# Building-block toy helicopter with a motor fan

**Who and why**
- Our toy brand sells build-it-yourself circuit kits for children of eight and over. We want a palm-sized helicopter, made for us under contract.
- The child builds it, rolls it along a table on four free wheels and runs its main fan. It does not fly.
- It should teach: the child closes the circuit by hand and sees where the current goes.

**Play**
- One hand starts the fan with a push of at most 10 N. It keeps running when let go, and one hand stops it.
- Fan: 2,250 rpm, blowing down, from 3 V at about 0.075 W. It starts by itself.
- Four hours of running on a fresh battery.
- A finger in the fan is not hurt.
- The tail rotor turns at a flick.

**Size and strength**
- At most 125 mm long, 115 mm wide and 60 mm high; at most 80 g.
- Rolls over a 3 mm ruler lying between its wheels.
- Can be picked up by any part; a 15 N pull on the top does not take it apart.

**Must fit**
- The Technic-compatible block standard: 8.0 mm pitch; pin holes 4.85 to 4.9 mm with counterbores 6.2 x 0.8 mm; cross axles 4.8 mm over arms 1.8 mm thick; beams 8 or 4 mm thick.

**Safety**
- Indoor use, to EN 71-1 and EN IEC 62115.
- The battery is reached only with a tool, and its fasteners cannot get lost.

**Volume and maker**
- 20,000 kits a year.
- The maker is a contract toy factory with a toolroom, moulding, welding, pad printing and hand assembly. Its suppliers cover sheet metal, wire, turned and cast parts, rubber, textiles, packaging, electronics, motors and batteries.

# The design

## What the hand and the battery allow

A 10 N push plus 0.8 N of weight, taken by one pair of wheels, gives 10.8 / 2 = 5.4 N a wheel. Lifted by a wing or the tail, the joints there carry 0.8 N on a lever. A 15 N pull on the top must be held by whatever joins top to bottom.

The fan gets 0.075 W / 3 V = 25 mA. That is little torque, so the motor's own friction and cogging matter more than its power.

## Making the circuit visible

I put the battery on one open circuit card and the motor on another above it. Each card lies against a 40 x 56 mm frame made to the block standard. The upper deck slides down four posts until two pads meet two springs, so the deck itself is the switch.

| Choice | Alternative | Why it loses |
|---|---|---|
| Deck as switch | Slide switch on a card | Its contacts are hidden in a housing |
| Springs between cards | Wires | They flex at every stroke and need unplugging to reach the battery |
| CR2032 coin cell, 3 g | Two AAA cells, about 23 g | 70 + 20 = 90 g; and 10.5 mm cells don't fit the 8 mm between the lowered cards |
| Flat motor, 10.2 mm high | Upright motor about 25 mm long | Card top 28.4 + 25 + hub 8 = 61.4 mm, over the limit |
| Wings of five modules | Six modules | Span 119.6 mm, over the limit |

The heights follow. The lower frame runs from 4 to 12 mm above the floor, and the upper one from 28.4 to 36.4. The tailplanes end at 44.4, and the blades' low edges pass 6 mm above them. The hub's top is at 54.4.

## A deck that clicks on and off

The cards stand 13.2 mm apart when raised. Two bushes, 8 mm long, on the rear posts stop the deck after 5.2 mm. The springs are 9 mm tall, so they are met after 4.2 mm and pressed by 1 mm. With 0.6 mm wire, a 5.8 mm mean diameter and six coils, the rate is 80,000 x 0.6⁴ / (8 x 5.8³ x 6) = 1.1 N/mm, or about 1 N per contact.

Each post is a cross axle whose outer arm is a springy tongue. Lowered, the motor card clicks under a bead on it. Raised, the card stops under a square-backed barb, while the frame above rests on the barb's sloped top.

To pass the card, the bead gives 3.1 - 2.55 = 0.55 mm. Over 9.6 mm of tongue, 1.2 mm thick, the strain is 1.5 x 1.2 x 0.55 / 9.6² = 1.1%, which suits acetal. I estimate 7 N to click on and 5 N beyond the springs' push to click off.

The tongues face outward, so finger and thumb can pinch a pair and free the deck. The rear posts end flat and pass between the prongs of the tail pegs, which share their holes. The motor card's rear holes match, so the deck fits one way round.

## A fan that starts on 60 mA

The fan sits directly on the motor shaft. Motor, cell and fuse together have about 50 ohm, and the motor gives 7.3 mN m/A.

- Stalled: 3 / 50 = 60 mA, or 0.44 mN m.
- Running: 25 mA gives 0.18 mN m. Speed is (3 - 0.025 x 50) / 0.0073 = 240 rad/s, about 2,290 rpm.

I order the motor with weak isotropic ferrite magnets. They should cog with some 0.06 mN m; stronger ferrite could cog harder than the cell can turn.

The rotor is 72.6 mm across. Its three blades are 0.5 mm polypropylene sheet, pitched 10 degrees with the leading edge high, so air goes down. The stalled push at a tip is 0.44 / 36.3 = 0.012 N. The shaft runs in two sintered bronze bushes inside the motor.

## Locking up the cell

A cover with two M2 captive screws closes over the cell. The screws stand on opposite sides of it, so no side can be prised up. They run in nuts pressed into the card. A bronze leaf takes current from the cell's top, and a resettable fuse limits a short. There are no cables.

## Wheels, nose and tail

Each rim turns on a smooth acetal pin with 0.2 mm of play, and the pin's lip holds it. Bearing pressure is 5.4 / (4.65 x 6.2) = 0.2 MPa. The tyres are 16 mm across, with a 32 mm wheelbase and 48 mm track.

Nose and tail are standard thin beams, pins and axles, which the child can rebuild. An axle is 0.07 mm larger than its hole over one pair of arms only, where the hole can spring.

## What each family is made of

One kit holds 46 moulded pieces, so 920,000 are needed a year. That justifies steel moulds. One frame serves as chassis and deck, and one wing fits both sides.

| Pieces | Material | Process | What it asks of the shape |
|---|---|---|---|
| Frames, wings, nose plates, nose connector, tailplanes, tail carrier, tail rotor, bushes, rims, cell cover | ABS | Injection moulding | Draft, cored-out beams, slides for cross holes |
| Pins, axles, posts, tail pegs | Acetal | Moulding, split along the axis | Slots open along the mould's pull |
| Tyres | TPE | Moulding | Inner rib that stretches over the rim |
| Blades | PP | Die-cut sheet | Flat, with a dovetail root |
| Hub | PP | Moulded round the blades | Pads that enclose the roots |
| Two cards | FR4 | Etched, routed, soldered | 0.5 mm inner corners |
| Contact springs | Spring steel, nickel plated | Coiled | Ground ends |
| Cell contact | Phosphor bronze, nickel plated | Stamped and formed | One strip width |

Bought: the cell, motor, two screws, two nuts, and the fuse and capacitor on the cards.

## Building it and getting back in

1. Solder the contact and fuse to the battery card, press in the nuts, solder on the springs, and fit cell and cover.
2. Press the posts (at the factory, as they fit tightly) and the wheel pins into the lower frame, then snap on the wheels.
3. Lower the battery card over the posts, add the rear bushes and pin on the nose.
4. Solder the motor to its card. Build the deck: pins, motor card, wings and tail. Press on the fan with the motor supported from below.
5. Push the deck on until the barbs click.

To change the cell, pinch the tongues, lift off the deck and undo the two screws.

## Check against the brief

The model doesn't yet have the chassis grip, tracks, plus signs and thicker nose pins called for below.

| Target | Verdict |
|---|---|
| 125 x 115 x 60 mm | Met: 103.6 x 103.6 x 54.4; 111.6 long with the tail rotor level |
| 80 g | Met, at an estimated 70 g |
| 3 mm under the body | Met: 4.0 |
| Block standard | Met, in nominal sizes. In 8 mm blocks a draft of 0.6 degrees would open the pin holes from 4.85 to 4.92 at the ends, 0.02 mm too wide. Their core pins therefore have 0.4 degrees, for 4.85 + 2 x 3.2 x tan 0.4° = 4.89, and get a finer polish to let go of the part. With ±0.02 mm of tolerance the holes span 4.83 to 4.91, so the buyer must say whether 4.85 to 4.9 is meant as nominal; if not, it is missed, and the cores need less draft and a closer tolerance |
| Battery behind a tool, captive fasteners | Met: two screws hold the cover, and their 2.0 mm threads can't slip through its 1.7 mm keeper holes |
| Push of 10 N, stays on | To be tested; estimate 7 N |
| One hand stops it | Missed: lifting takes an estimated 5 N beyond the springs' push, and the toy weighs only 0.7 N, so the other hand must hold the chassis. Before release the chassis needs a grip by which the same hand can hold it down while the deck rises. Where it can stand has to be worked out and tried by children: the fan covers the whole deck, and a lift at one side or end tilts the deck on its posts |
| Fan blows down | Met, with the cell the right way up |
| 15 N pull on the top | To be tested; estimate 20 N |
| 2,250 rpm at 0.075 W, self-starting | To be tested; calculated for a fresh cell |
| Four hours | To be tested |
| Finger in the fan; tail rotor flick | To be tested |
| Pick up by any part | To be tested |
| EN 71-1, EN IEC 62115 | To be tested |
| Child closes the circuit and sees the current's path | Closing it: met, by pushing the deck down. Seeing it: not shown; the tracks aren't in the model yet, and must stand out from the cards' black mask |

What these choices cost, and what stays open:

- 25 mA is far above a coin cell's rated drain. The nominal 0.22 / 0.025 = 8.8 h will shrink to perhaps four, and the fan slows as the cell sags. Running time and speed must be worked out from the cell maker's discharge curve at this load; if they fall short, the toy needs a larger cell and cover.
- A cell put in upside down runs the fan backward. The card and cover need a plus sign, which isn't in the model yet.
- While the deck is down, the frame's hole squeezes the tongue inward. The bead then overlaps the card by only 0.2 to 0.3 mm, so the card's catching edges are held to ±0.07 mm.
- The hard stops are at the rear. A hard push at the front tilts the deck about 1 mm further, until the card lies on a screw head. Tracks must stay clear of that spot.

Axle and hole are each held to ±0.02 mm, as are the pins and their round holes. That leaves an axle 0.07 - 0.04 = 0.03 mm of grip at worst; at ±0.04 mm, the two worst together would leave none. It costs more rounds of mould correction, and the pick-up test must show that this holds. A friction pin is only 4.89 - 4.85 = 0.04 mm larger than its hole, so there the two worst together still leave no friction: the pin's lip keeps it in, but the nose could turn on it. Before release the nose's two friction pins, the one in the frame and the long one, need thicker shanks: the posts' 4.94 mm would leave 0.05 mm at worst, though the factory may then have to press them in. The pick-up test must include such a pair.

design.py (build123d, millimetres) builds the pieces and their assembly, and ends with product, the parts list, where each made piece names the folder of its shop programs. Its other words: bodies: what moves as one, the first standing still; joins: how the copies of a body hold; joints: a tree, each at 0 in the pose drawn; holds_by: the pair that keeps a setting, or hand, or load; flexible: thin and springy; stops: copies that meet at the end of a range; followers: pushed along until they touch; rolls: how it runs on the floor; cables: drawn only; order: each copy with the way it comes from, and how far; show: about six seconds of the product at work; along: threaded on before the wire is fixed; bends: pressed aside as the other moves; limbs: a latch, tab or flap that bends as part of its piece; yearly: how many are made in a year; spec: the ratings, loads, sizes and flows of such a product; aside: pushed off its place meanwhile; drives: what moves each axis; tolerances: datums, sizes and fits that matter, by piece. Part 1 of 2:

FILE: design.py
"""Building-block toy helicopter on four free wheels.

Two open frames each carry a circuit card: the lower one a coin cell, the upper one a motor with a fan.
Pushed down its four posts, the upper deck clicks in on two springs and the fan runs; lifted to the posts' barbs, it stops.
To change the cell, pinch the posts' tongues, a pair at a time, take the deck off and undo the cover's two captive screws.
The nose points to -y and the left wing to +x.
"""

import math
from functools import cache

from build123d import *


# Block standard (Technic-compatible): beams, pin holes, cross axles
PITCH = 8.0
BEAM, THIN = 8.0, 4.0  # thickness along the holes
BEAM_R = 3.8
HOLE_D, CORE_DRAFT = 4.85, 0.4  # where two core pins meet; the hole opens to 4.89 at its ends, and the standard allows 4.9
CBORE_D, CBORE_H, CBORE_CORNER = 6.2, 0.8, 0.15  # the standard's counterbore, for a pin's collar or lip
RING_R = BEAM_R  # boss round a pin hole
AXLE_D, ARM = 4.8, 1.8
AXLE_GRIP = 0.07  # an axle is this much larger than its hole over one pair of arms, where the hole can spring
AXLE_PLAY = 0.1  # over the other pair, and across each arm
SOCKET_R, SOCKET_ARM = (AXLE_D - AXLE_GRIP) / 2, ARM + AXLE_PLAY
FIT_TOLERANCE = 0.02  # each way, on faces that fit, as block moulds are corrected; at 0.04 an axle could lose its grip
CROSS_FILLET, AXLE_CHAMFER = 0.3, 0.3
AXLE_BOSS_R, RELIEF = 3.1, 4.1  # one slot of an axle hole runs on this far, so that it can spring
WALL, DRAFT = 1.1, 1.0  # walls thick enough to fill in ABS
POCKET_H, POCKET_R, EDGE_BREAK = 1.4, 0.25, 0.2
RIB_W, RIB_WALL = 3.3, 1.05  # curved rib of wings and nose plates
TAILPLANE_SLANT = 15.6  # the tailplane's 45 degree edges cut both of its axes here
OVAL_TIP_R = 14.0  # the wing's quarter ellipse is two tangent arcs

# Pins
PIN_D, FRICTION_D, PIN_BORE, BORE_DRAFT = 4.65, 4.89, 2.9, 0.6
COLLAR_D, COLLAR_H = 5.8, 0.75
PIN_GATE_X, LONG_PIN_GATE_X = 2.35, 2.5  # a flat on the collar keeps the gate's stub clear of the counterbore
PIN_L = 7.95  # from the joint face to the tip
LIP_D, LIP_LEAD, LIP_LAND, LIP_BACK = 5.5, 0.45, 0.1, 60.0  # a lead-in of 45 degrees and a steeper back: about 30 N in and out
SLOT_W, SLOT_L = 1.0, 6.6  # longer than the standard's, so that a prong gives 0.3 at 2.4% strain
FRICTION_L, FRICTION_RAMP, END_PLAY = 6.0, 0.6, 0.1
PEG_SLOT_W = 2.4  # a tail peg straddles the flat end of the rear post that shares its hole

# Posts of the deck: cross axles whose outer arm is a springy tongue, with a bead for ON and a barb for OFF
POST_D = 4.94  # tighter than a friction pin: the posts are pressed in once, and must not lean away from their catch
TONGUE_R, TONGUE_T = 2.3, 1.2  # set in from the axle's outline, so that a bush leaves it free
SLIT_W, SLIT_TIP_W = 0.6, 1.15  # behind the tongue; it widens from the bead up
BEAD_R, BEAD_LAND, BEAD_LEAD = 3.1, 0.1, 30.0
FRONT_BEAD_BACK, REAR_BEAD_BACK = 65.0, 35.0  # steeper where the springs push
BARB_R, BARB_LAND, BARB_PLAY = 3.0, 0.19, 0.05  # square underneath, 45 degrees on top, where the mouth of the frame's hole rests
POST_TIP_R = 1.7  # the tips taper, so that a deck that moves askew doesn't wedge in the frame's holes
FLAT_W, FLAT_R, FLAT_RAMP = 1.5, 1.6, 1.7  # a rear post ends flat above its bush, with a shorter inner arm
SLIDE_PLAY = 0.2  # between a post's flanks and a card

# Bushes and the axle ends of connectors
FLANGE_R, FLANGE_H = 3.7, 1.2
WAIST_R = 3.35  # leaves a full wall over the axle's arms
WINDOW_L = 4.4
STUD_D = 4.9  # the notches of a bush clear four studs

# Frames
FRAME_W, FRAME_L = 5 * PITCH, 7 * PITCH
POST_X, POST_Y = 2 * PITCH, 3 * PITCH
WHEEL_Y = 2 * PITCH
END_RAIL_H, RAIL_POCKET = 7.4, 2.8
END_POCKET, END_POCKET_X = 2.4, 14.6  # the outer recesses run out round the corners

# Wheels
TYRE_D, TYRE_W, TYRE_SHOULDER = 16.0, 7.4, 1.6
RIM_D, RIM_W = 11.2, 7.8
GROOVE_D, GROOVE_W = 9.4, 2.0
RIM_HUB_D, DISH_D, DISH_H, SPOKE_W, SPOKE_SUNK = 7.6, 9.4, 1.9, 1.2, 0.9
LUG_H = 0.4  # four lugs stand in from the rim's ring, one over each spoke
WHEEL_X = FRAME_W / 2 + PITCH / 2

# Cards
CARD_T, CARD_R = 1.6, 4.0
CARD_CROSS, CARD_ARM, ROUTER_R = 5.1, ARM + 2 * SLIDE_PLAY, 0.5  # 0.15 clear of an axle's tips and roots
CARD_CROSSES = [(sx * POST_X, sy * y) for sx in (-1, 1) for sy in (-1, 1) for y in (PITCH, POST_Y)]
CARD_GAP = 13.2
CATCH_TOLERANCE = 0.07  # each way, on the edges of the motor card that the beads catch; it sets the force of the click

# Contact springs
SPRING_D, SPRING_WIRE, SPRING_COILS = 6.4, 0.6, 6
SPRING_L = 9.0  # free while the deck is up; 1 taller than the bushes, so each presses with 1 N

# Cell (CR2032, IEC 60086), its contact and cover
CELL_Y = -PITCH
CELL_D, CELL_H, CELL_EDGE_R = 20.0, 3.2, 0.4
COVER_D, COVER_H, COVER_ROOM_D = 22.4, 6.0, 20.4
HOOD_W, HOOD_L = 18.8, 18.4  # from the cell's centre back over the fuse
TUNNEL_W, TUNNEL_L = 8.6, 30.4  # and on over the contact's foot
BOSS_R, SCREW_WAY_D, KEEPER_D = 2.4, 2.4, 1.7  # each screw cuts its way once through the keeper hole in the roof, and stays in the cover
FRONT_BOSS, REAR_BOSS = (9.0, -9.0), (BOSS_R - HOOD_W / 2, HOOD_L - BOSS_R)  # across the cell, so that no side can be prised up
SCREW_D, SCREW_PITCH, SCREW_L, THREAD_L, SCREW_WAIST_D = 2.0, 0.4, 10.0, 4.0, 1.4  # M2 captive screw
SCREW_HEAD_D, SCREW_HEAD_H, SCREW_CROWN, RECESS_W, RECESS_H = 4.0, 1.2, 0.5, 0.5, 0.8
NUT_D, NUT_H, NUT_SHANK_D, NUT_SHANK_L, NUT_HOLE_D = 5.56, 1.5, 3.78, 1.5, 3.7  # M2 broaching nut for circuit boards, type KF2
CONTACT_T, CONTACT_W, CONTACT_R = 0.3, 5.0, 0.6
CONTACT_HEEL, CONTACT_FOOT, CONTACT_ARM, CONTACT_TOE = 28.4, 16.0, 9.0, 2.4  # the foot outweighs the arm, so that it stands in the solder paste
CONTACT_SLOPE, CONTACT_LEAD = 5.0, 30.0

# Motor
CAN_D, CAN_H, CAN_T = 21.6, 10.2, 0.5
SHAFT_D = 2.0
TAB_W, TAB_L, TAB_HOLE_D = 1.6, 2.8, 2.0
BEARING_D, BEARING_H, BEARING_PLAY = 4.0, 1.4, 0.03
CAP_T, CAP_BOSS_D, CAP_BOSS_H, CAP_HOLE_D = 1.0, 6.0, 1.6, 6.3
MAGNET_T, MAGNET_Z, MAGNET_H, WEDGE_ANGLE = 1.7, 3.8, 5.0, 20.0  # isotropic ferrite: with stronger magnets the motor cogs too hard to start on the cell
ARMATURE_D, ARMATURE_Z, ARMATURE_H = 16.6, 5.0, 2.2
TOOTH_W, SHOE_T, SHOE_GAP, ARMATURE_HUB_D = 2.4, 1.1, 1.6, 5.0
COIL_FROM, COIL_TO, COIL_W, COIL_T = 3.0, 6.6, 5.6, 1.5  # 880 turns of 0.07 wire on each tooth
COMMUTATOR_D, COMMUTATOR_Z, SEGMENT_GAP = 3.4, 1.3, 0.2
BRUSH_T, BRUSH_W, BRUSH_Z, BRUSH_X = 0.2, 1.0, 2.0, 7.0
TERMINAL_HOLE_D = 1.3
WASHER_D, WASHER_T = 3.6, 0.2
TAB_Y = (CAN_D - CAN_T) / 2
BRUSH_Y = (COMMUTATOR_D + BRUSH_T) / 2
TERMINALS = [(BRUSH_X, BRUSH_Y), (-BRUSH_X, -BRUSH_Y)]

# Main rotor
HUB_D, HUB_H, HUB_WALL, HUB_RISE = 20.0, 8.0, 1.5, 18.0
HUB_BOSS_D, HUB_BORE_D, HUB_BORE_H, HUB_BORE_TOLERANCE = 5.0, 1.93, 6.4, 0.035
HUB_PAD_U, HUB_PAD_W, HUB_PAD_Z = 4.0, 9.6, 4.0  # a pad holds each blade's root
BLADES, BLADE_T, BLADE_PITCH = 3, 0.5, 10.0
BLADE_Z = 6.0  # low enough for the hub to close over the root's high edge
ROTOR_R, BLADE_TIP_R = 36.3, 10.0
SHOULDER_U, SHOULDER_W = 7.6, 12.4
TANG_U, TANG_W, NECK_W = 5.2, 7.2, 4.8  # dovetail root
ROTOR_ANGLE = -90.0  # one blade points to the nose

# Heights above the floor
AXLE_Z = TYRE_D / 2
LOWER_CARD_Z = AXLE_Z + BEAM / 2
FLOOR_Z = LOWER_CARD_Z + CARD_T
UPPER_CARD_Z = FLOOR_Z + CARD_GAP
MOTOR_Z = UPPER_CARD_Z + CARD_T
DECK_Z = MOTOR_Z + BEAM / 2
TAIL_Z = MOTOR_Z + BEAM
HUB_Z = MOTOR_Z + HUB_RISE
STROKE = CARD_GAP - BEAM  # until the motor card meets the rear bushes
TONGUE_Z = FLOOR_Z + EDGE_BREAK  # the tongues' root
BEAD_Z = MOTOR_Z - STROKE + EDGE_BREAK  # just over the motor card when the deck is down, in the frame's counterbore
BARB_Z = MOTOR_Z + BARB_PLAY  # likewise when the deck is up
POST_TOP_Z = BARB_Z + BARB_LAND + BARB_R - TONGUE_R
NOSE_Y, TAIL_ROTOR_Y = -4 * PITCH, 6 * PITCH
TAIL_ROTOR_X = -(BEAM + THIN) / 2 - END_PLAY

ON_BASE = (Align.CENTER, Align.CENTER, Align.MIN)
UNDER_TOP = (Align.CENTER, Align.CENTER, Align.MAX)


# ---------------------------------------------------------------- features that the blocks share

def turned(*points):
    """A solid of revolution about z from (radius, z) corners."""
    with BuildPart() as solid:
        with BuildSketch(Plane.XZ):
            with BuildLine():
                Polyline(*points, close=True)
            make_face()
        revolve(axis=Axis.Z)
    return solid.part


def drafted(sketch, height):
    """The sketch raised from z = 0, narrowing by the draft."""
    solids = []
    for face in sketch.faces():
        with BuildPart() as prism:
            extrude(face, height, dir=(0, 0, 1))
            draft(prism.faces().filter_by(Axis.Z, reverse=True), Plane.XY, DRAFT)
        solids.append(prism.part.solid())
    return Part(solids)


def drafted_both_ways(outline, height):
    """A slab that is widest at its middle plane, where the mould parts."""
    with BuildPart() as slab:
        add(drafted(outline, height / 2))
        mirror(about=Plane.XY)
    return slab.part


@cache
def cross(across, arm, root=CROSS_FILLET):
    """The section of a cross axle, or of its hole."""
    with BuildSketch() as section:
        Rectangle(2 * across, arm)
        Rectangle(arm, 2 * across)
        Circle(across / 2, mode=Mode.INTERSECT)
        fillet(section.vertices().sort_by_distance((0, 0, 0))[:4], root)
    return section.sketch


@cache
def axle_hole():
    """It grips the two arms along y by their tips, and is free to spring oval."""
    with BuildSketch() as hole:
        Circle((AXLE_D + AXLE_PLAY) / 2)
        Rectangle(2 * AXLE_D, SOCKET_ARM, mode=Mode.INTERSECT)
        add(cross(2 * SOCKET_R, SOCKET_ARM))
    return hole.sketch


@cache
def pin_hole(length):
    """A pin hole along z, with a counterbore at each end for a collar or a lip."""
    end, land = length / 2, length / 2 - CBORE_H
    mouth = HOLE_D / 2 + land * math.tan(math.radians(CORE_DRAFT))
    floor = CBORE_D / 2 - CBORE_H * math.tan(math.radians(2 * DRAFT))
    half = [(mouth, land), (floor - CBORE_CORNER, land), (floor, land + CBORE_CORNER), (CBORE_D / 2, end), (0, end)]
    return turned(*[(r, -z) for r, z in reversed(half)], (HOLE_D / 2, 0), *half)


@cache
def axle_end(length):
    """A cross axle from z = 0 up, with a lead-in at its tip."""
    r = AXLE_D / 2
    with BuildPart() as axle:
        extrude(cross(AXLE_D, ARM), length)
        add(turned((r + AXLE_CHAMFER, length - 2 * AXLE_CHAMFER), (r + AXLE_CHAMFER, length), (r - AXLE_CHAMFER, length)), mode=Mode.SUBTRACT)
    return axle.part


@cache
def snap_end(shank_d, length=PIN_L, slot_w=SLOT_W):
    """Half a collar and a slotted shank from z = 0 up. Each lip is set off the axis by as much as its prong gives."""
    r, lip_r, crest = PIN_D / 2, AXLE_D / 2, length - LIP_LEAD
    grip_z = length - PIN_L + FRICTION_L
    step = [(shank_d / 2, grip_z), (r, grip_z + FRICTION_RAMP)] if shank_d > PIN_D else []
    shift, root_z = LIP_D / 2 - lip_r, crest - LIP_LAND - LIP_LEAD / math.tan(math.radians(LIP_BACK))
    with BuildPart() as end:
        add(turned((0, 0), (COLLAR_D / 2, 0), (COLLAR_D / 2, COLLAR_H), (shank_d / 2, COLLAR_H), *step,
                   (r, length - EDGE_BREAK), (r - EDGE_BREAK, length), (0, length)))
        with Locations((shift, 0), (-shift, 0)):
            add(turned((0, root_z), (lip_r - LIP_LEAD, root_z), (lip_r, crest - LIP_LAND), (lip_r, crest), (lip_r - LIP_LEAD, length), (0, length)))
        with BuildSketch(Plane.XZ):
            with Locations((0, length)):
                RectangleRounded(slot_w, 2 * SLOT_L, SLOT_W / 2 - 0.01)
        extrude(amount=COLLAR_D, both=True, mode=Mode.SUBTRACT)
    return end.part


@cache
def pin_bore(floor, mouth=PIN_L):
    """The room of a core pin, from its tip at floor to the pin's mouth."""
    r = PIN_BORE / 2
    return turned((0, floor), (r - (mouth - floor) * math.tan(math.radians(BORE_DRAFT)), floor), (r, mouth), (0, mouth))


def spool():
    """Two flanges and a waist along z, one module long."""
    end, inner = BEAM / 2, BEAM / 2 - FLANGE_H
    return turned((0, -end), (FLANGE_R, -end), (FLANGE_R, -inner), (WAIST_R, -inner), (WAIST_R, inner), (FLANGE_R, inner), (FLANGE_R, end), (0, end))


def beam_pockets(holes):
    """The recesses between neighbours in a row of holes, each (x, y, radius of its boss)."""
    with BuildSketch() as pockets:
        for (x0, y0, _), (x1, y1, _) in zip(holes, holes[1:]):
            with Locations(((x0 + x1) / 2, (y0 + y1) / 2)):
                Rectangle(PITCH, 2 * (BEAM_R - WALL), rotation=90 * (x0 == x1))
        for x, y, r in holes:
            with Locations((x, y)):
                Circle(r, mode=Mode.SUBTRACT)
        fillet(pockets.vertices(), POCKET_R)
    return pockets.sketch


def thin_beam(outline, pockets, pin_holes, axle_holes, window=None):
    """A half-thick beam, alike on both faces. axle_holes: x, y and the way that the relief slot runs."""
    with BuildPart() as beam:
        add(drafted(outline, THIN / 2))
        mirror(about=Plane.XY, mode=Mode.REPLACE)
        with Locations((0, 0, -THIN / 2)):
            if window:
                add(drafted(window, THIN / 2), mode=Mode.SUBTRACT)
            for pocket in pockets:
                add(drafted(pocket, POCKET_H), mode=Mode.SUBTRACT)
        mirror(about=Plane.XY)
        with Locations(*pin_holes):
            add(pin_hole(THIN), mode=Mode.SUBTRACT)
        with BuildSketch():
            with Locations(*[Location((x, y), way) for x, y, way in axle_holes]):
                add(axle_hole())
                Rectangle(RELIEF, SOCKET_ARM, align=(Align.MIN, Align.CENTER))
        extrude(amount=THIN, both=True, mode=Mode.SUBTRACT)
    return beam.part


def quadrant(long, short, inset):
    """A quarter circle or quarter oval round the two end holes of a bent beam, set in from its edge."""
    a, b = long + BEAM_R - inset, short + BEAM_R - inset
    with BuildSketch() as area:
        with BuildLine():
            if long == short:
                CenterArc((0, 0), a, 0, 90)
            else:
                tip = OVAL_TIP_R - inset
                back = ((a - tip) ** 2 + b ** 2 - tip ** 2) / (2 * (b - tip))
                meet = math.degrees(math.atan2(back - b, a - tip))
                CenterArc((a - tip, 0), tip, 0, meet)
                CenterArc((0, b - back), back, meet, 90 - meet)
            Polyline((0, b), (0, 0), (a, 0))
        make_face()
    return area.sketch


def bent_beam(modules):
    """Two legs at a right angle, the long one along x, with a grooved rib between their ends."""
    long, short = modules * PITCH, 2 * PITCH
    past_legs = (Align.MIN, Align.MIN)
    with BuildSketch() as outline:
        add(quadrant(long, short, 0))
        with Locations((long / 2, 0)):
            SlotCenterToCenter(long, 2 * BEAM_R)
        with Locations((0, short / 2)):
            SlotCenterToCenter(short, 2 * BEAM_R, rotation=90)
    with BuildSketch() as window:
        add(quadrant(long, short, RIB_W))
        with Locations((BEAM_R, BEAM_R)):
            Rectangle(long, short, align=past_legs, mode=Mode.INTERSECT)
        fillet(window.vertices().filter_by(lambda v: min(v.X, v.Y) < BEAM_R + 0.01), POCKET_R)
    with BuildSketch() as groove:
        add(quadrant(long, short, RIB_WALL))
        add(quadrant(long, short, RIB_W - RIB_WALL), mode=Mode.SUBTRACT)
        with Locations((BEAM_R, BEAM_R)):
            Rectangle(long, short, align=past_legs, mode=Mode.INTERSECT)
    long_pins = [(k * PITCH, 0) for k in range(1, modules)]
    long_leg = beam_pockets([(0, 0, RING_R), *[(x, y, RING_R) for x, y in long_pins], (long, 0, AXLE_BOSS_R)])
    short_leg = beam_pockets([(0, 0, RING_R), (0, PITCH, RING_R), (0, short, AXLE_BOSS_R)])
    return outline.sketch, [long_leg, short_leg, groove.sketch], [*long_pins, (0, PITCH)], window.sketch


# ---------------------------------------------------------------- beams

@cache
def frame_window():
    """The frame's opening, with the arches that take the pins' lips. They are open downward, for the core."""
    x, y = POST_X - PITCH / 2, POST_Y - PITCH / 2
    lean = BEAM / 2 * math.tan(math.radians(DRAFT))
    with BuildSketch() as arch:
        Circle(CBORE_D / 2)
        Polygon((-CBORE_D / 2, 0), (-CBORE_D / 2 - lean, -BEAM / 2), (CBORE_D / 2 + lean, -BEAM / 2), (CBORE_D / 2, 0), align=None)
    with BuildSketch() as opening:
        RectangleRounded(2 * (x + lean), 2 * (y + lean), 2 * POCKET_R)
    with BuildSketch() as arch_backs:
        Rectangle(2 * (x + CBORE_H + lean), 2 * (y + CBORE_H + lean))
    with BuildPart() as window:
        for along in (-WHEEL_Y, 0, WHEEL_Y):
            extrude(Plane.YZ * Pos(along, 0) * arch.sketch, POST_X, both=True)
        for along in (-PITCH, 0, PITCH):
            extrude(Plane.XZ * Pos(along, 0) * arch.sketch, POST_Y, both=True)
        with Locations((0, 0, -BEAM / 2)):
            add(drafted(arch_backs.sketch, BEAM), mode=Mode.INTERSECT)
            add(drafted(opening.sketch, BEAM))
    return window.part


@cache
def frame_end_pockets():
    """The recesses in the outer face of a short rail, seen along y."""
    with BuildSketch() as pockets:
        Rectangle(2 * END_POCKET_X, END_RAIL_H - 2 * RIB_WALL)
        with GridLocations(PITCH, 0, 3, 1):
            Circle(RING_R, mode=Mode.SUBTRACT)
        fillet(pockets.vertices(), POCKET_R)
    return pockets.sketch


@cache
def frame_end_recesses():
    """Those of the rail at +y, which leave the round corners standing."""
    with BuildPart() as recesses:
        with Locations(Plane.XZ.offset(-FRAME_L / 2).location):
            add(drafted(frame_end_pockets(), END_POCKET))
        with Locations((POST_X, POST_Y), (-POST_X, POST_Y)):
            Cylinder(PITCH / 2, BEAM, mode=Mode.SUBTRACT)
    return recesses.part


def rail_pockets(inner_wall):
    """The recesses between the upright holes of the long rail at +x."""
    width = PITCH - WALL - inner_wall
    with BuildSketch() as pockets:
        with Locations((FRAME_W / 2 - WALL - width / 2, 0)):
            Rectangle(width, 2 * POST_Y)
        with Locations((POST_X, 0)), GridLocations(0, 2 * PITCH, 1, 4):
            Circle(RING_R, mode=Mode.SUBTRACT)
        fillet(pockets.vertices(), POCKET_R)
    return pockets.sketch


@cache
def frame_recesses(inner_wall):
    """The rail's pockets from the lower face up, less the tubes of the level holes."""
    with BuildPart() as recesses:
        with Locations((0, 0, -BEAM / 2)):
            add(drafted(rail_pockets(inner_wall), RAIL_POCKET))
        with GridLocations(0, WHEEL_Y, 1, 3):
            Cylinder(RING_R, FRAME_W, rotation=(0, 90, 0), mode=Mode.SUBTRACT)
        mirror(about=Plane.YZ)
    return recesses.part


@cache
def level_hole():
    """A pin hole whose inner counterbore is one of the window's arches; z points out of the frame."""
    end, land = BEAM / 2, BEAM / 2 - CBORE_H
    return turned((0, -end), (HOLE_D / 2, -end), (HOLE_D / 2, land), (CBORE_D / 2, land), (CBORE_D / 2, end), (0, end))


def side_holes():
    return [Rot(0, 0, turn) * Location((POST_X, y, 0), (0, 90, 0)) for turn in (0, 180) for y in (-WHEEL_Y, 0, WHEEL_Y)]


def end_holes():
    return [Rot(0, 0, turn) * Location((x, POST_Y, 0), (-90, 0, 0)) for turn in (0, 180) for x in (-PITCH, 0, PITCH)]


def make_frame():
    """Open frame of 5 x 7 modules."""
    with BuildSketch() as rail:
        with Locations((POST_X, 0)):
            SlotOverall(FRAME_L, PITCH, rotation=90)
    with BuildSketch() as ends:
        Rectangle(2 * POST_X, FRAME_L)
    with BuildPart() as frame:
        add(drafted_both_ways(rail.sketch, BEAM))
        mirror(about=Plane.YZ)
        add(drafted_both_ways(ends.sketch, END_RAIL_H))
        add(frame_window(), mode=Mode.SUBTRACT)
        add(mirror(frame_recesses(WALL), Plane.XY, mode=Mode.PRIVATE), mode=Mode.SUBTRACT)
        add(frame_recesses(WALL + CBORE_H), mode=Mode.SUBTRACT)
        with PolarLocations(0, 2):
            add(frame_end_recesses(), mode=Mode.SUBTRACT)
        with Locations(*CARD_CROSSES):
            add(pin_hole(BEAM), mode=Mode.SUBTRACT)
        with Locations(*side_holes(), *end_holes()):
            add(level_hole(), mode=Mode.SUBTRACT)
    return frame.part


def make_wing():
    """Thin quarter ellipse of 3 x 5 modules, about its corner hole."""
    outline, pockets, pin_holes, window = bent_beam(4)
    return thin_beam(outline, pockets, pin_holes, [(0, 0, 0), (4 * PITCH, 0, 180), (0, 2 * PITCH, -90)], window)


def make_nose_plate():
    """Thin quarter round of 3 x 3 modules, about its corner hole."""
    outline, pockets, pin_holes, window = bent_beam(2)
    return thin_beam(outline, pockets, pin_holes, [(0, 0, 90), (2 * PITCH, 0, 180), (0, 2 * PITCH, -90)], window)


def make_tailplane():
    """Thin triangle, five modules wide, with a stem of two more holes along y."""
    half, corner = 2 * PITCH, TAILPLANE_SLANT
    pin_holes = [(-PITCH, 0), (0, 0), (PITCH, 0), (0, PITCH), (0, half)]
    with BuildSketch() as outline:
        SlotCenterToCenter(2 * half, 2 * BEAM_R)
        with Locations((0, PITCH)):
            SlotCenterToCenter(half, 2 * BEAM_R, rotation=90)
        Polygon((-corner, 0), (corner, 0), (0, corner), align=None)
    with BuildSketch() as wells:
        inner = corner - WALL * math.sqrt(2)
        Polygon((-inner, 0), (inner, 0), (0, inner), align=None)
        with Locations((0, PITCH)):
            Rectangle(2 * (BEAM_R - WALL), half)
        Rectangle(2 * half, 2 * (BEAM_R - WALL))
        with Locations(*pin_holes):
            Circle(RING_R, mode=Mode.SUBTRACT)
        with Locations((-half, 0), (half, 0)):
            Circle(AXLE_BOSS_R, mode=Mode.SUBTRACT)
        with Locations((0, PITCH)):
            Rectangle(WALL, half, mode=Mode.SUBTRACT)
        fillet(wells.vertices(), POCKET_R)
    return thin_beam(outline.sketch, [wells.sketch], pin_holes, [(-half, 0, 0), (half, 0, 180)])


def make_tail_rotor():
    """Thin beam of three modules."""
    with BuildSketch() as outline:
        SlotCenterToCenter(2 * PITCH, 2 * BEAM_R)
    pockets = beam_pockets([(-PITCH, 0, AXLE_BOSS_R), (0, 0, RING_R), (PITCH, 0, AXLE_BOSS_R)])
    return thin_beam(outline.sketch, [pockets], [(0, 0)], [(-PITCH, 0, 0), (PITCH, 0, 180)])


# ---------------------------------------------------------------- connectors and bushes

def make_tail_carrier():
    """Cross block of three modules: an axle hole along x at the origin, two pin holes along z."""
    with BuildSketch() as outline:
        with Locations((0, -1.5 * PITCH)):
            SlotCenterToCenter(PITCH, 2 * BEAM_R, rotation=90)
        with Locations((0, -PITCH)):
            Rectangle(2 * BEAM_R, PITCH / 2, align=(Align.CENTER, Align.MIN))
    pocket = beam_pockets([(0, -2 * PITCH, RING_R), (0, -PITCH, RING_R)])
    with BuildPart() as carrier:
        add(drafted_both_ways(outline.sketch, BEAM))
        with Locations(*[Rot(0, turn, 0) * Pos(0, 0, -BEAM / 2) for turn in (0, 180)]):
            add(drafted(pocket, RAIL_POCKET), mode=Mode.SUBTRACT)
        add(spool(), rotation=(0, 90, 0))
        with BuildSketch() as cheeks:
            with Locations((0, -PITCH / 2 + WALL / 2)), GridLocations(BEAM - FLANGE_H, 0, 2, 1):
                Rectangle(FLANGE_H, PITCH - WALL)
        extrude(amount=WAIST_R, both=True)
        with Locations((0, -PITCH / 2 + WALL / 2)):
            Box(BEAM - 2 * FLANGE_H, 2 * WALL, 2 * WALL)
        with Locations((0, -PITCH), (0, -2 * PITCH)):
            add(pin_hole(BEAM), mode=Mode.SUBTRACT)
        extrude(Plane.YZ * axle_hole(), BEAM, both=True, mode=Mode.SUBTRACT)
        with BuildSketch():
            SlotOverall(WINDOW_L, SLOT_W)
        extrude(amount=BEAM, both=True, mode=Mode.SUBTRACT)
    return carrier.part


def make_nose_connector():
    """An eye along z at the origin, and an axle socket along y."""
    with BuildSketch() as eye:
        Circle(BEAM_R)
        Rectangle(2 * BEAM_R, PITCH / 2 + WALL, align=(Align.CENTER, Align.MIN))
    with BuildPart() as connector:
        add(drafted_both_ways(eye.sketch, BEAM))
        with Locations((0, PITCH)):
            add(spool(), rotation=(90, 0, 0))
        add(pin_hole(BEAM), mode=Mode.SUBTRACT)
        extrude(Plane.XZ.offset(-1.5 * PITCH) * axle_hole(), BEAM, mode=Mode.SUBTRACT)
        with BuildSketch():
            with Locations((0, PITCH)):
                SlotOverall(WINDOW_L, SLOT_W, rotation=90)
        extrude(amount=BEAM, both=True, mode=Mode.SUBTRACT)
    return connector.part


def make_bush():
    """Axle bush along z, with two windows that let it spring, and four notches in the lower flange."""
    with BuildPart() as bush:
        add(spool())
        with BuildSketch(Plane.XY.offset(-BEAM / 2)):
            with GridLocations(PITCH, PITCH, 2, 2):
                Circle(STUD_D / 2)
        extrude(amount=FLANGE_H, mode=Mode.SUBTRACT)
        extrude(axle_hole(), BEAM, both=True, mode=Mode.SUBTRACT)
        with BuildSketch(Plane.XZ):
            SlotOverall(WINDOW_L, SLOT_W, rotation=90)
        extrude(amount=BEAM, both=True, mode=Mode.SUBTRACT)
    return bush.part


# ---------------------------------------------------------------- pins and axles, along z, slots along y

def gate_flat(x):
    with BuildPart() as flat:
        with Locations((x, 0)):
            Box(COLLAR_D, COLLAR_D, 2 * COLLAR_H, align=(Align.MIN, Align.CENTER, Align.CENTER))
    return flat.part


def make_pin():
    """Smooth pin of two modules."""
    with BuildPart() as pin:
        add(snap_end(PIN_D))
        add(pin_bore(0), mode=Mode.SUBTRACT)
        mirror(about=Plane.XY)
        add(gate_flat(PIN_GATE_X), mode=Mode.SUBTRACT)
    return pin.part


def make_long_pin():
    """Friction pin of three modules, two above its collar and one below."""
    with BuildPart() as pin:
        add(snap_end(FRICTION_D, PIN_L + PITCH))
        add(snap_end(FRICTION_D), rotation=(180, 0, 0))
        with Locations((0, 0, PITCH / 2)):
            for turn in (0, 180):
                add(pin_bore(0, PIN_L + PITCH / 2), rotation=(turn, 0, 0), mode=Mode.SUBTRACT)
        add(gate_flat(LONG_PIN_GATE_X), mode=Mode.SUBTRACT)
    return pin.part


def axle_pin(shank_d, axle):
    """A pin above z = 0 and an axle below."""
    with BuildPart() as pin:
        add(snap_end(shank_d))
        add(axle, rotation=(180, 0, 0))
        add(pin_bore(WALL), mode=Mode.SUBTRACT)
    return pin.part


def make_friction_axle_pin():
    return axle_pin(FRICTION_D, axle_end(PIN_L))


def make_smooth_axle_pin():
    return axle_pin(PIN_D, axle_end(PIN_L))


def tongue(width, back):
    """A post's outer arm, from z = 0 on the lower frame. back: the angle of the bead's underside to the axis."""
    bead, barb, top, proud = BEAD_Z - LOWER_CARD_Z, BARB_Z - LOWER_CARD_Z, POST_TOP_Z - LOWER_CARD_Z, BEAD_R - TONGUE_R
    with BuildPart() as arm:
        add(turned((0, 0), (TONGUE_R, 0), (TONGUE_R, bead - proud / math.tan(math.radians(back))), (BEAD_R, bead), (BEAD_R, bead + BEAD_LAND),
                   (TONGUE_R, bead + BEAD_LAND + proud / math.tan(math.radians(BEAD_LEAD))),
                   (TONGUE_R, barb), (BARB_R, barb), (BARB_R, barb + BARB_LAND), (TONGUE_R, top), (0, top)))
        with Locations((TONGUE_R - TONGUE_T, 0)):
            Box(AXLE_D, width, top, align=(Align.MIN, Align.CENTER, Align.MIN), mode=Mode.INTERSECT)
    return arm.part


def post(width, back):
    """The axle of a post, from z = 0 on the lower frame: three rigid arms that guide the deck, and the tongue."""
    r, root, bead, top = AXLE_D / 2, TONGUE_Z - LOWER_CARD_Z, BEAD_Z - LOWER_CARD_Z, POST_TOP_Z - LOWER_CARD_Z
    inner = TONGUE_R - TONGUE_T
    with BuildPart() as axle:
        extrude(cross(AXLE_D, ARM), top)
        add(turned((r, bead), (AXLE_D, bead), (AXLE_D, top), (POST_TIP_R - AXLE_CHAMFER, top), (POST_TIP_R, top - AXLE_CHAMFER)), mode=Mode.SUBTRACT)
        with Locations((inner, 0, root)):
            Box(AXLE_D, AXLE_D, top, align=(Align.MIN, Align.CENTER, Align.MIN), mode=Mode.SUBTRACT)
        add(tongue(width, back))
        with BuildSketch(Plane.XZ) as slit:
            Polygon((inner - SLIT_W, root), (inner, root), (inner, top), (inner - SLIT_TIP_W, top), (inner - SLIT_W, bead), align=None)
            fillet(slit.vertices().group_by(Axis.Y)[0], POCKET_R)
        extrude(amount=AXLE_D, both=True, mode=Mode.SUBTRACT)
    return axle.part


def make_front_post():
    """The raised deck rests on the barb's top and stops under its square back; pushed down, the motor card clicks under the bead."""
    return axle_pin(POST_D, post(ARM, FRONT_BEAD_BACK))


def make_rear_post():
    """As the front post, but it runs out flat above its bush and passes between the prongs of the tail peg."""
    start, top = CARD_T + BEAM - 2 * SLIDE_PLAY, POST_TOP_Z - LOWER_CARD_Z
    with BuildPart() as axle:
        add(post(FLAT_W, REAR_BEAD_BACK))
        with BuildSketch(Plane.YZ):
            Polygon((AXLE_D / 2, start), (AXLE_D / 2, top), (FLAT_W / 2, top), (FLAT_W / 2, start + FLAT_RAMP), align=None)
            mirror(about=Plane.YZ)
        extrude(amount=AXLE_D, both=True, mode=Mode.SUBTRACT)
        with BuildSketch(Plane.XY.offset(start)):
            with Locations((-ARM / 2, 0)):
                Rectangle(AXLE_D, AXLE_D, align=(Align.MAX, Align.CENTER))
            Rectangle(2 * FLAT_R, FLAT_W, mode=Mode.SUBTRACT)
        extrude(amount=top, mode=Mode.SUBTRACT)
    return axle_pin(POST_D, axle.part)


def make_tail_peg():
    """An axle pin that snaps into the frame like any other; its prongs are solid and stand wider apart"""
    with BuildPart() as peg:
        add(snap_end(FRICTION_D, slot_w=PEG_SLOT_W))
        add(axle_end(PIN_L), rotation=(180, 0, 0))
    return peg.part


def make_nose_axle():
    """Cross axle of three modules."""
    with BuildPart() as axle:
        add(axle_end(PIN_L + PITCH / 2))
        mirror(about=Plane.XY)
    return axle.part


# ---------------------------------------------------------------- wheels, along z

def make_rim():
    with BuildSketch() as dish:
        Circle(DISH_D / 2)
        Circle(RIM_HUB_D / 2, mode=Mode.SUBTRACT)
        with PolarLocations(DISH_D / 2, 4):
            Rectangle(2 * LUG_H, SPOKE_W, mode=Mode.SUBTRACT)
    with BuildSketch() as wells:
        add(dish.sketch)
        with PolarLocations(0, 2, 0, 180):
            Rectangle(RIM_D, SPOKE_W, mode=Mode.SUBTRACT)
    with BuildPart() as rim:
        add(turned((0, 0), (GROOVE_D / 2, 0), (GROOVE_D / 2, GROOVE_W / 2), (RIM_D / 2, GROOVE_W / 2),
                   (RIM_D / 2, RIM_W / 2 - EDGE_BREAK), (RIM_D / 2 - EDGE_BREAK, RIM_W / 2), (0, RIM_W / 2)))
        extrude(Pos(0, 0, RIM_W / 2) * dish.sketch, -SPOKE_SUNK, mode=Mode.SUBTRACT)
        extrude(Pos(0, 0, RIM_W / 2) * wells.sketch, -DISH_H, mode=Mode.SUBTRACT)
        mirror(about=Plane.XY)
        add(pin_hole(RIM_W), mode=Mode.SUBTRACT)
    return rim.part


def make_tyre():
    with BuildPart() as tyre:
        with BuildSketch(Plane.XZ) as section:
            with Locations((RIM_D / 2, 0)):
                Rectangle((TYRE_D - RIM_D) / 2, TYRE_W, align=(Align.MIN, Align.CENTER))
            fillet(section.vertices().group_by(Axis.X)[-1], TYRE_SHOULDER)
            with Locations((GROOVE_D / 2, 0)):
                Rectangle((RIM_D - GROOVE_D) / 2, GROOVE_W, align=(Align.MIN, Align.CENTER))
        revolve(axis=Axis.Z)
    return tyre.part


# ---------------------------------------------------------------- main rotor

@cache
def blade_outline():
    """Corners (u, v) of one side of a blade, from the root out to where the round tip begins."""
    centre, side = ROTOR_R - BLADE_TIP_R, SHOULDER_W / 2
    reach = math.hypot(centre - SHOULDER_U, side)
    flare = math.asin(BLADE_TIP_R / reach) - math.atan2(side, centre - SHOULDER_U)
    return [(TANG_U, TANG_W / 2), (SHOULDER_U, NECK_W / 2), (SHOULDER_U, side),
            (centre - BLADE_TIP_R * math.sin(flare), BLADE_TIP_R * math.cos(flare))]


def make_blade():
    """Flat, along x from the rotor's axis."""
    left = blade_outline()
    right = [(u, -v) for u, v in left]
    with BuildPart() as blade:
        with BuildSketch() as outline:
            with BuildLine():
                Polyline(*reversed(left), *right)
                ThreePointArc(right[-1], (ROTOR_R, 0), left[-1])
            make_face()
            fillet(outline.vertices().sort_by(Axis.X)[:6], BLADE_T)
        extrude(amount=BLADE_T / 2, both=True)
    return blade.part


def blade_places():
    """In the hub. The leading edge is the high one when the rotor turns anticlockwise, so it blows down."""
    return [Rot(0, 0, k * 360 / BLADES) * Pos(0, 0, BLADE_Z) * Rot(BLADE_PITCH, 0, 0) for k in range(BLADES)]


@cache
def hub_blank():
    """A cup with a boss for the shaft and a pad for each blade."""
    r, lean = HUB_D / 2, math.tan(math.radians(DRAFT))
    roof, inner, boss, bore = HUB_H - HUB_WALL, HUB_D / 2 - HUB_WALL, HUB_BOSS_D / 2, HUB_BORE_D / 2
    with BuildSketch() as pads:
        with PolarLocations(HUB_PAD_U, BLADES):
            Rectangle(r, HUB_PAD_W, align=(Align.MIN, Align.CENTER))
        Circle(r - HUB_WALL / 2, mode=Mode.INTERSECT)
    with BuildPart() as hub:
        add(turned((0, HUB_H), (r - (HUB_H - BLADE_Z) * lean, HUB_H), (r, BLADE_Z), (r - BLADE_Z * lean, 0), (inner, 0), (inner - roof * lean, roof),
                   (boss + roof * lean, roof), (boss, 0), (bore + AXLE_CHAMFER, 0), (bore, AXLE_CHAMFER), (bore, HUB_BORE_H), (0, HUB_BORE_H)))
        with Locations((0, 0, roof)):
            add(mirror(drafted(pads.sketch, roof - HUB_PAD_Z), Plane.XY, mode=Mode.PRIVATE))
    return hub.part


def make_hub():
    """Moulded round the roots of the three blades."""
    blade = make_blade()
    with BuildPart() as hub:
        add(hub_blank())
        with Locations(*blade_places()):
            add(blade, mode=Mode.SUBTRACT)
    return hub.part


# ---------------------------------------------------------------- cards, cell and springs

@cache
def card_cross(inward=CARD_CROSS / 2):
    """A routed hole for a Technic-compatible cross axle; its arm along -x reaches as far as inward."""
    with BuildSketch() as hole:
        with Locations((-inward, 0)):
            RectangleRounded(CARD_CROSS / 2 + inward, CARD_ARM, ROUTER_R, align=(Align.MIN, Align.CENTER))
        RectangleRounded(CARD_ARM, CARD_CROSS, ROUTER_R)
    return hole.sketch


def card(holes, rear_cross):
    with BuildPart() as board:
        with BuildSketch():
            RectangleRounded(FRAME_W, FRAME_L, CARD_R)
            for x, y in CARD_CROSSES:
                with Locations(Location((x, y), 180 * (x < 0))):
                    add(rear_cross if y == POST_Y else card_cross(), mode=Mode.SUBTRACT)
            for x, y, d in holes:
                with Locations((x, y)):
                    Circle(d / 2, mode=Mode.SUBTRACT)
        extrude(amount=CARD_T)
    return board.part


SCREWS = [(x, CELL_Y + y) for x, y in (FRONT_BOSS, REAR_BOSS)]


def make_battery_card():
    return card([(x, y, NUT_HOLE_D) for x, y in SCREWS], card_cross())


def make_motor_card():
    """Its rear holes follow the flat ends of the rear posts, so the deck goes on one way round only"""
    holes = [(0, 0, CAP_HOLE_D), (0, TAB_Y, TAB_HOLE_D), (0, -TAB_Y, TAB_HOLE_D), *[(x, y, TERMINAL_HOLE_D) for x, y in TERMINALS]]
    return card(holes, card_cross(FLAT_R + SLIDE_PLAY))


def make_contact_spring():
    """The room of its coils, at their free length."""
    with BuildPart() as spring:
        Cylinder(SPRING_D / 2, SPRING_L, align=ON_BASE)
        Cylinder(SPRING_D / 2 - SPRING_WIRE, SPRING_L, align=ON_BASE, mode=Mode.SUBTRACT)
    return spring.part


def make_cell():
    with BuildPart() as cell:
        Cylinder(CELL_D / 2, CELL_H, align=ON_BASE)
        fillet(cell.edges().filter_by(GeomType.CIRCLE), CELL_EDGE_R)
    return cell.part


def contact_runs():
    """The cell contact from heel to toe: each straight length, and the bend that follows it (up is positive)."""
    mid, slope = CONTACT_R + CONTACT_T / 2, math.radians(CONTACT_SLOPE)
    riser = CELL_H + CONTACT_ARM * math.sin(slope) + mid * (1 - math.cos(slope)) - mid * (1 + math.cos(slope))
    return [(CONTACT_FOOT, 90), (riser, -90 - CONTACT_SLOPE), (CONTACT_ARM, CONTACT_SLOPE + CONTACT_LEAD), (CONTACT_TOE, 0)]


def make_cell_contact():
    """A leaf along x: its foot is soldered down behind the cell, and its arm presses on the cell's top."""
    with BuildLine() as middle:
        at, heading = Vector(0, CONTACT_T / 2), Vector(1, 0)
        for length, bend in contact_runs():
            Line(at, at + heading * length)
            at += heading * length
            if bend:
                centre = at + heading.rotate(Axis.Z, math.copysign(90, bend)) * (CONTACT_R + CONTACT_T / 2)
                halfway, end = (centre + (at - centre).rotate(Axis.Z, bend * part) for part in (0.5, 1))
                ThreePointArc(at, halfway, end)
                at, heading = end, heading.rotate(Axis.Z, bend)
    with BuildPart() as contact:
        with BuildSketch(Plane.YZ):
            Rectangle(CONTACT_W, CONTACT_T, align=(Align.CENTER, Align.MIN))
        sweep(path=Rot(90, 0, 0) * middle.wire())
    return contact.part


def cover_room():
    """The hollow of the cell cover, with the ways and keeper holes of its screws, less the rib that holds the contact's foot down."""
    with BuildSketch() as plan:
        Circle(COVER_ROOM_D / 2)
        Rectangle(HOOD_W - 2 * WALL, HOOD_L - WALL, align=(Align.CENTER, Align.MIN))
        with Locations(REAR_BOSS):
            Rectangle(2 * BOSS_R, 2 * BOSS_R, mode=Mode.SUBTRACT)
        Rectangle(TUNNEL_W - 2 * WALL, TUNNEL_L - WALL, align=(Align.CENTER, Align.MIN))
        fillet(plan.vertices(), WALL / 2)
    with BuildSketch() as rib:
        RectangleRounded(CONTACT_W, WALL + EDGE_BREAK, POCKET_R)
    with BuildPart() as room:
        add(drafted(plan.sketch, COVER_H - WALL))
        with Locations((0, CONTACT_HEEL - CONTACT_FOOT + 1.5 * WALL, COVER_H - WALL)):
            add(drafted(rib.sketch, COVER_H - WALL - CONTACT_T), rotation=(180, 0, 0), mode=Mode.SUBTRACT)
        with Locations(FRONT_BOSS, REAR_BOSS):
            Cylinder(SCREW_WAY_D / 2, COVER_H - WALL, align=ON_BASE)
            Cylinder(KEEPER_D / 2, COVER_H, align=ON_BASE)
    return room.part


def make_cell_cover():
    """A drum over the cell, about the cell's centre."""
    with BuildSketch() as outline:
        Circle(COVER_D / 2)
        RectangleRounded(HOOD_W, HOOD_L, BOSS_R, align=(Align.CENTER, Align.MIN))
        RectangleRounded(TUNNEL_W, TUNNEL_L, 1.5 * WALL, align=(Align.CENTER, Align.MIN))
        SlotArc(Edge.make_line((0, 0), FRONT_BOSS), 2 * BOSS_R)
        fillet(outline.vertices().filter_by(lambda v: abs(abs(v.X) - TUNNEL_W / 2) + abs(v.Y - HOOD_L) < 0.01), WALL / 2)
        fillet(outline.vertices().filter_by(lambda v: abs(math.hypot(v.X, v.Y) - COVER_D / 2) < 0.01 and abs(v.Y) > 1), WALL)
    with BuildPart() as cover:
        add(drafted(outline.sketch, COVER_H))
        fillet(cover.edges().group_by(Axis.Z)[-1], WALL / 2)
        add(cover_room(), mode=Mode.SUBTRACT)
    return cover.part


def make_cover_screw():
    """Cross-recessed captive screw: threaded at its tip only, with a waist that runs free in the cover's keeper hole."""
    r, waist, head, thread_end = SCREW_D / 2, SCREW_WAIST_D / 2, SCREW_HEAD_D / 2, THREAD_L - SCREW_L
    with BuildPart() as screw:
        add(turned((0, -SCREW_L), (waist, -SCREW_L), (r, r - waist - SCREW_L), (r, thread_end), (waist, thread_end), (waist, 0), (head, 0),
                   (head, SCREW_HEAD_H - SCREW_CROWN), (head - SCREW_CROWN, SCREW_HEAD_H), (0, SCREW_HEAD_H)))
        with Locations((0, 0, SCREW_HEAD_H)), PolarLocations(0, 2, 0, 180):
            Box(SCREW_D, RECESS_W, RECESS_H, align=UNDER_TOP, mode=Mode.SUBTRACT)
    return screw.part


def make_cover_nut():
    """Its body lies under the card, and its knurled shank is pressed up into it."""
    with BuildPart() as nut:
        Cylinder(NUT_D / 2, NUT_H, align=UNDER_TOP)
        Cylinder(NUT_SHANK_D / 2, NUT_SHANK_L, align=ON_BASE)
        Cylinder(SCREW_D / 2, 2 * (NUT_H + NUT_SHANK_L), mode=Mode.SUBTRACT)
    return nut.part


# ---------------------------------------------------------------- motor (one bought unit), on the card's top at z = 0

UPPER_BEARING_Z = CAN_H - CAN_T - BEARING_H
LOWER_BEARING_Z = COMMUTATOR_Z - WASHER_T - BEARING_H
UPPER_WASHER_Z = UPPER_BEARING_Z - END_PLAY - WASHER_T
SHAFT_FOOT_Z = CAN_T + END_PLAY - CAP_BOSS_H


def make_motor_can():
    """Its bearing seat is drawn inward; two tabs pass through the card."""
    r, seat = CAN_D / 2, BEARING_D / 2
    with BuildPart() as can:
        add(turned((r - CAN_T, 0), (r, 0), (r, CAN_H), (SHAFT_D / 2 + END_PLAY, CAN_H), (SHAFT_D / 2 + END_PLAY, CAN_H - CAN_T), (seat, CAN_H - CAN_T),
                   (seat, UPPER_BEARING_Z), (seat + CAN_T, UPPER_BEARING_Z), (seat + CAN_T, CAN_H - CAN_T), (r - CAN_T, CAN_H - CAN_T)))
        fillet(can.edges().group_by(Axis.Z)[-1].sort_by(SortBy.RADIUS)[-1], CAN_T * 0.8)
        with BuildSketch():
            Circle(r)
            Circle(r - CAN_T, mode=Mode.SUBTRACT)
            Rectangle(TAB_W, 2 * CAN_D, mode=Mode.INTERSECT)
        extrude(amount=-TAB_L)
    return can.part


def make_motor_end_cap():
    r, seat = CAN_D / 2 - CAN_T, BEARING_D / 2
    with BuildPart() as cap:
        add(turned((0, -CAP_BOSS_H), (CAP_BOSS_D / 2, -CAP_BOSS_H), (CAP_BOSS_D / 2, 0), (r, 0), (r, CAP_T), (seat, CAP_T),
                   (seat, LOWER_BEARING_Z), (seat - CAN_T, LOWER_BEARING_Z), (seat - CAN_T, SHAFT_FOOT_Z - END_PLAY), (0, SHAFT_FOOT_Z - END_PLAY)))
        with Locations(*TERMINALS):
            Box(2 * BRUSH_W, 2 * BRUSH_W, BRUSH_Z, align=ON_BASE)
            Box(BRUSH_W, BRUSH_T, BRUSH_Z, align=ON_BASE, mode=Mode.SUBTRACT)
    return cap.part


def make_motor_bearing():
    with BuildPart() as bearing:
        Cylinder(BEARING_D / 2, BEARING_H, align=ON_BASE)
        Cylinder((SHAFT_D + BEARING_PLAY) / 2, BEARING_H, align=ON_BASE, mode=Mode.SUBTRACT)
    return bearing.part


def stator_arc(angle):
    """A stretch of the can's lining, centred on +x."""
    r = CAN_D / 2 - CAN_T
    with BuildPart() as arc:
        with BuildSketch(Plane.XZ.rotated((0, 0, -angle / 2))):
            with Locations((r, 0)):
                Rectangle(MAGNET_T, MAGNET_H, align=(Align.MAX, Align.MIN))
        revolve(axis=Axis.Z, revolution_arc=angle)
    return arc.part


def make_motor_magnet():
    return stator_arc(180 - WEDGE_ANGLE)


def make_motor_wedge():
    return stator_arc(WEDGE_ANGLE)


def make_motor_brush():
    """A leaf that lies on the commutator, in one piece with its terminal."""
    heel, top = BRUSH_X + BRUSH_W / 2, BRUSH_Z + BRUSH_W
    with BuildPart() as brush:
        with BuildSketch(Plane.XZ.offset(-BRUSH_Y)):
            Polygon((-BRUSH_W, BRUSH_Z), (heel - BRUSH_W, BRUSH_Z), (heel - BRUSH_W, -TAB_L), (heel, -TAB_L), (heel, top), (-BRUSH_W, top), align=None)
        extrude(amount=BRUSH_T / 2, both=True)
    return brush.part


def make_motor_shaft():
    with BuildPart() as shaft:
        with Locations((0, 0, SHAFT_FOOT_Z)):
            Cylinder(SHAFT_D / 2, HUB_Z + HUB_BORE_H - MOTOR_Z - SHAFT_FOOT_Z, align=ON_BASE)
        chamfer(shaft.edges().filter_by(GeomType.CIRCLE), EDGE_BREAK)
    return shaft.part


def make_motor_armature():
    """Three-pole stack of laminations, with the sleeve that spaces it from the upper bearing."""
    with BuildPart() as core:
        with BuildSketch(Plane.XY.offset(ARMATURE_Z)):
            Circle(ARMATURE_D / 2)
            Circle(ARMATURE_D / 2 - SHOE_T, mode=Mode.SUBTRACT)
            with PolarLocations(ARMATURE_D / 2, 3, 60):
                Rectangle(4 * SHOE_T, SHOE_GAP, mode=Mode.SUBTRACT)
            with PolarLocations(0, 3):
                Rectangle((ARMATURE_D - SHOE_T) / 2, TOOTH_W, align=(Align.MIN, Align.CENTER))
            Circle(ARMATURE_HUB_D / 2)
        extrude(amount=ARMATURE_H)
        with Locations((0, 0, ARMATURE_Z)):
            Cylinder(COMMUTATOR_D / 2, UPPER_WASHER_Z - ARMATURE_Z, align=ON_BASE)
        Cylinder(SHAFT_D / 2, CAN_H, align=ON_BASE, mode=Mode.SUBTRACT)
    return core.part

def make_motor_coil():
    with BuildPart() as coil:
        with BuildSketch(Plane.YZ.offset(COIL_FROM)):
            with Locations((0, ARMATURE_Z + ARMATURE_H / 2)):
                RectangleRounded(COIL_W, ARMATURE_H + 2 * COIL_T, COIL_T)
                Rectangle(TOOTH_W, ARMATURE_H, mode=Mode.SUBTRACT)
        extrude(amount=COIL_TO - COIL_FROM)
    return coil.part


def make_motor_commutator():
    """Three segments and their insulating sleeve as one solid"""
    with BuildPart() as commutator:
        with BuildSketch(Plane.XY.offset(COMMUTATOR_Z)):
            Circle(COMMUTATOR_D / 2)
            Circle(SHAFT_D / 2, mode=Mode.SUBTRACT)
            with PolarLocations(COMMUTATOR_D / 2, 3):
                Rectangle(3 * SEGMENT_GAP, SEGMENT_GAP, mode=Mode.SUBTRACT)
        extrude(amount=ARMATURE_Z - COMMUTATOR_Z)
    return commutator.part


def make_motor_washer():
    with BuildPart() as washer:
        Cylinder(WASHER_D / 2, WASHER_T, align=ON_BASE)
        Cylinder(SHAFT_D / 2, WASHER_T, align=ON_BASE, mode=Mode.SUBTRACT)
    return washer.part


# ---------------------------------------------------------------- assembly

def pointing(at, axis, across):
    """Puts a piece's z along axis and its x along across."""
    return Plane(origin=at, z_dir=axis, x_dir=across).location


X, Y, Z = Vector(1, 0, 0), Vector(0, 1, 0), Vector(0, 0, 1)
SIDES = (1, -1)  # left, right
WHEELS = [(side, y) for y in (-WHEEL_Y, WHEEL_Y) for side in SIDES]
NOSE_PLATE_X = [side * (BEAM / 2 + k * THIN) for side in SIDES for k in (0.5, 1.5)]

if __name__ == "__main__":
    frame, wing, nose_plate, tailplane = make_frame(), make_wing(), make_nose_plate(), make_tailplane()
    pin, friction_axle_pin, tail_peg, bush = make_pin(), make_friction_axle_pin(), make_tail_peg(), make_bush()
    front_post, rear_post, spring, screw = make_front_post(), make_rear_post(), make_contact_spring(), make_cover_screw()
    nut, rim, tyre, blade = make_cover_nut(), make_rim(), make_tyre(), make_blade()
    bearing, magnet, wedge, brush = make_motor_bearing(), make_motor_magnet(), make_motor_wedge(), make_motor_brush()
    coil, washer = make_motor_coil(), make_motor_washer()
    motor, rotor = Pos(0, 0, MOTOR_Z), Pos(0, 0, HUB_Z) * Rot(0, 0, ROTOR_ANGLE)
    assembly = Compound(children=[
        Pos(0, 0, AXLE_Z) * frame,  # Frame-1
        Pos(0, 0, DECK_Z) * frame,  # Frame-2
        Pos(0, 0, LOWER_CARD_Z) * make_battery_card(),  # Battery card-1
        Pos(0, 0, UPPER_CARD_Z) * make_motor_card(),  # Motor card-1
        Pos(0, CELL_Y, FLOOR_Z) * make_cell(),  # Cell-1
        pointing((0, CELL_Y + CONTACT_HEEL, FLOOR_Z), Z, -Y) * make_cell_contact(),  # Cell contact-1
        Pos(0, CELL_Y, FLOOR_Z) * make_cell_cover(),  # Cell cover-1
        *[Pos(x, y, FLOOR_Z + COVER_H) * screw for x, y in SCREWS],  # Cover screw
        *[Pos(x, y, LOWER_CARD_Z) * nut for x, y in SCREWS],  # Cover nut
        *[pointing((side * POST_X, -POST_Y, LOWER_CARD_Z), -Z, X * side) * front_post for side in SIDES],  # Front post
        *[pointing((side * POST_X, POST_Y, LOWER_CARD_Z), -Z, X * side) * rear_post for side in SIDES],  # Rear post
        *[Pos(side * POST_X, -POST_Y, FLOOR_Z) * spring for side in SIDES],  # Contact spring
        *[Pos(side * POST_X, POST_Y, FLOOR_Z + BEAM / 2) * bush for side in SIDES],  # Bush
        *[pointing((side * FRAME_W / 2, y, AXLE_Z), X * side, Z) * pin for side, y in WHEELS],  # Pin
        *[pointing((side * WHEEL_X, y, AXLE_Z), X * side, Z) * rim for side, y in WHEELS],  # Rim
        *[pointing((side * WHEEL_X, y, AXLE_Z), X * side, -Z) * tyre for side, y in WHEELS],  # Tyre
        *[pointing((side * POST_X, y, MOTOR_Z), Z, X) * friction_axle_pin for side in SIDES for y in (-PITCH, PITCH)],  # Friction axle pin
        *[pointing((side * POST_X, -PITCH, UPPER_CARD_Z - THIN / 2), Z * side, X * side) * wing for side in SIDES],  # Wing
        pointing((0, -FRAME_L / 2, AXLE_Z), Y, X) * friction_axle_pin,  # Friction axle pin-5
        pointing((0, NOSE_Y - PITCH, AXLE_Z), X, -Z) * make_nose_connector(),  # Nose connector-1
        pointing((BEAM / 2, NOSE_Y - PITCH, AXLE_Z), -X, Z) * make_long_pin(),  # Long pin-1
        *[pointing((x, NOSE_Y, AXLE_Z), -X, -Y) * nose_plate for x in NOSE_PLATE_X],  # Nose plate
        pointing((0, NOSE_Y, AXLE_Z + 2 * PITCH), X, Z) * make_nose_axle(),  # Nose axle-1
        pointing((0, NOSE_Y, AXLE_Z + 2 * PITCH), X, Z) * bush,  # Bush-3
        *[pointing((side * POST_X, POST_Y, TAIL_Z), -Z, Y) * tail_peg for side in SIDES],  # Tail peg
        *[Pos(0, POST_Y, TAIL_Z + k * THIN) * tailplane for k in (0.5, 1.5)],  # Tailplane
        *[Pos(0, POST_Y + k * PITCH, TAIL_Z) * pin for k in (1, 2)],  # Pin
        Pos(0, TAIL_ROTOR_Y, DECK_Z) * make_tail_carrier(),  # Tail carrier-1
        pointing((-BEAM / 2, TAIL_ROTOR_Y, DECK_Z), -X, Y) * make_smooth_axle_pin(),  # Smooth axle pin-1
        pointing((TAIL_ROTOR_X, TAIL_ROTOR_Y, DECK_Z), X, -Z) * make_tail_rotor(),  # Tail rotor-1
        motor * make_motor_can(),  # Motor can-1
        motor * make_motor_end_cap(),  # Motor end cap-1
        *[motor * Pos(0, 0, z) * bearing for z in (LOWER_BEARING_Z, UPPER_BEARING_Z)],  # Motor bearing
        *[motor * Pos(0, 0, MAGNET_Z) * Rot(0, 0, turn) * magnet for turn in (90, 270)],  # Motor magnet
        *[motor * Pos(0, 0, MAGNET_Z) * Rot(0, 0, turn) * wedge for turn in (0, 180)],  # Motor wedge
        *[motor * Rot(0, 0, turn) * brush for turn in (0, 180)],  # Motor brush
        motor * make_motor_shaft(),  # Motor shaft-1
        motor * make_motor_armature(),  # Motor armature-1
        *[motor * Rot(0, 0, turn) * coil for turn in (0, 120, 240)],  # Motor coil
        motor * make_motor_commutator(),  # Motor commutator-1
        *[motor * Pos(0, 0, z) * washer for z in (COMMUTATOR_Z - WASHER_T, UPPER_WASHER_Z)],  # Motor washer
        rotor * make_hub(),  # Hub-1
        *[rotor * place * blade for place in blade_places()],  # Blade
    ])


def copies(piece, *numbers):
    return [f"{piece}-{n}" for n in numbers]


def made(piece, material, finish):
    return {piece: {"folder": piece.lower().replace(" ", "_"), "material": material, "finish": finish}}


def motor_part(piece, material, finish, grams):
    return {piece: {"bought": "flat brushed DC motor 21.6 x 10, 3 V 0.1 W, 3000 rpm, 2 mm shaft, magnets of isotropic ferrite Y10T",
                    "material": material, "finish": finish, "grams": grams}}


def detent_name(copy):
    return f"{copy.lower().replace('-', ' ')} detent"


def detent(copy, side, y):
    """The tongue of a post, which bends toward the post's axis about its root."""
    inner = TONGUE_R - TONGUE_T
    return {"name": detent_name(copy), "of": copy, "box": [[inner - SLIT_W / 2, -ARM, LOWER_CARD_Z - POST_TOP_Z - 1], [AXLE_D, ARM, LOWER_CARD_Z - TONGUE_Z]],
            "at": [side * (POST_X + inner + TONGUE_T / 2), y, TONGUE_Z], "axis": [0, -side, 0], "range": [0, 3.6]}


def held(*places, within=FIT_TOLERANCE):
    """Round faces that the maker holds closer than usual mouldings, each by a point on its skin or axis."""
    return {"features": [{"at": list(at), "size": [-within, within]} for at in places]}


def put(names, way=None, travel=20):
    return {"put": names, **({"from": list(way), "travel": travel} if way else {})}
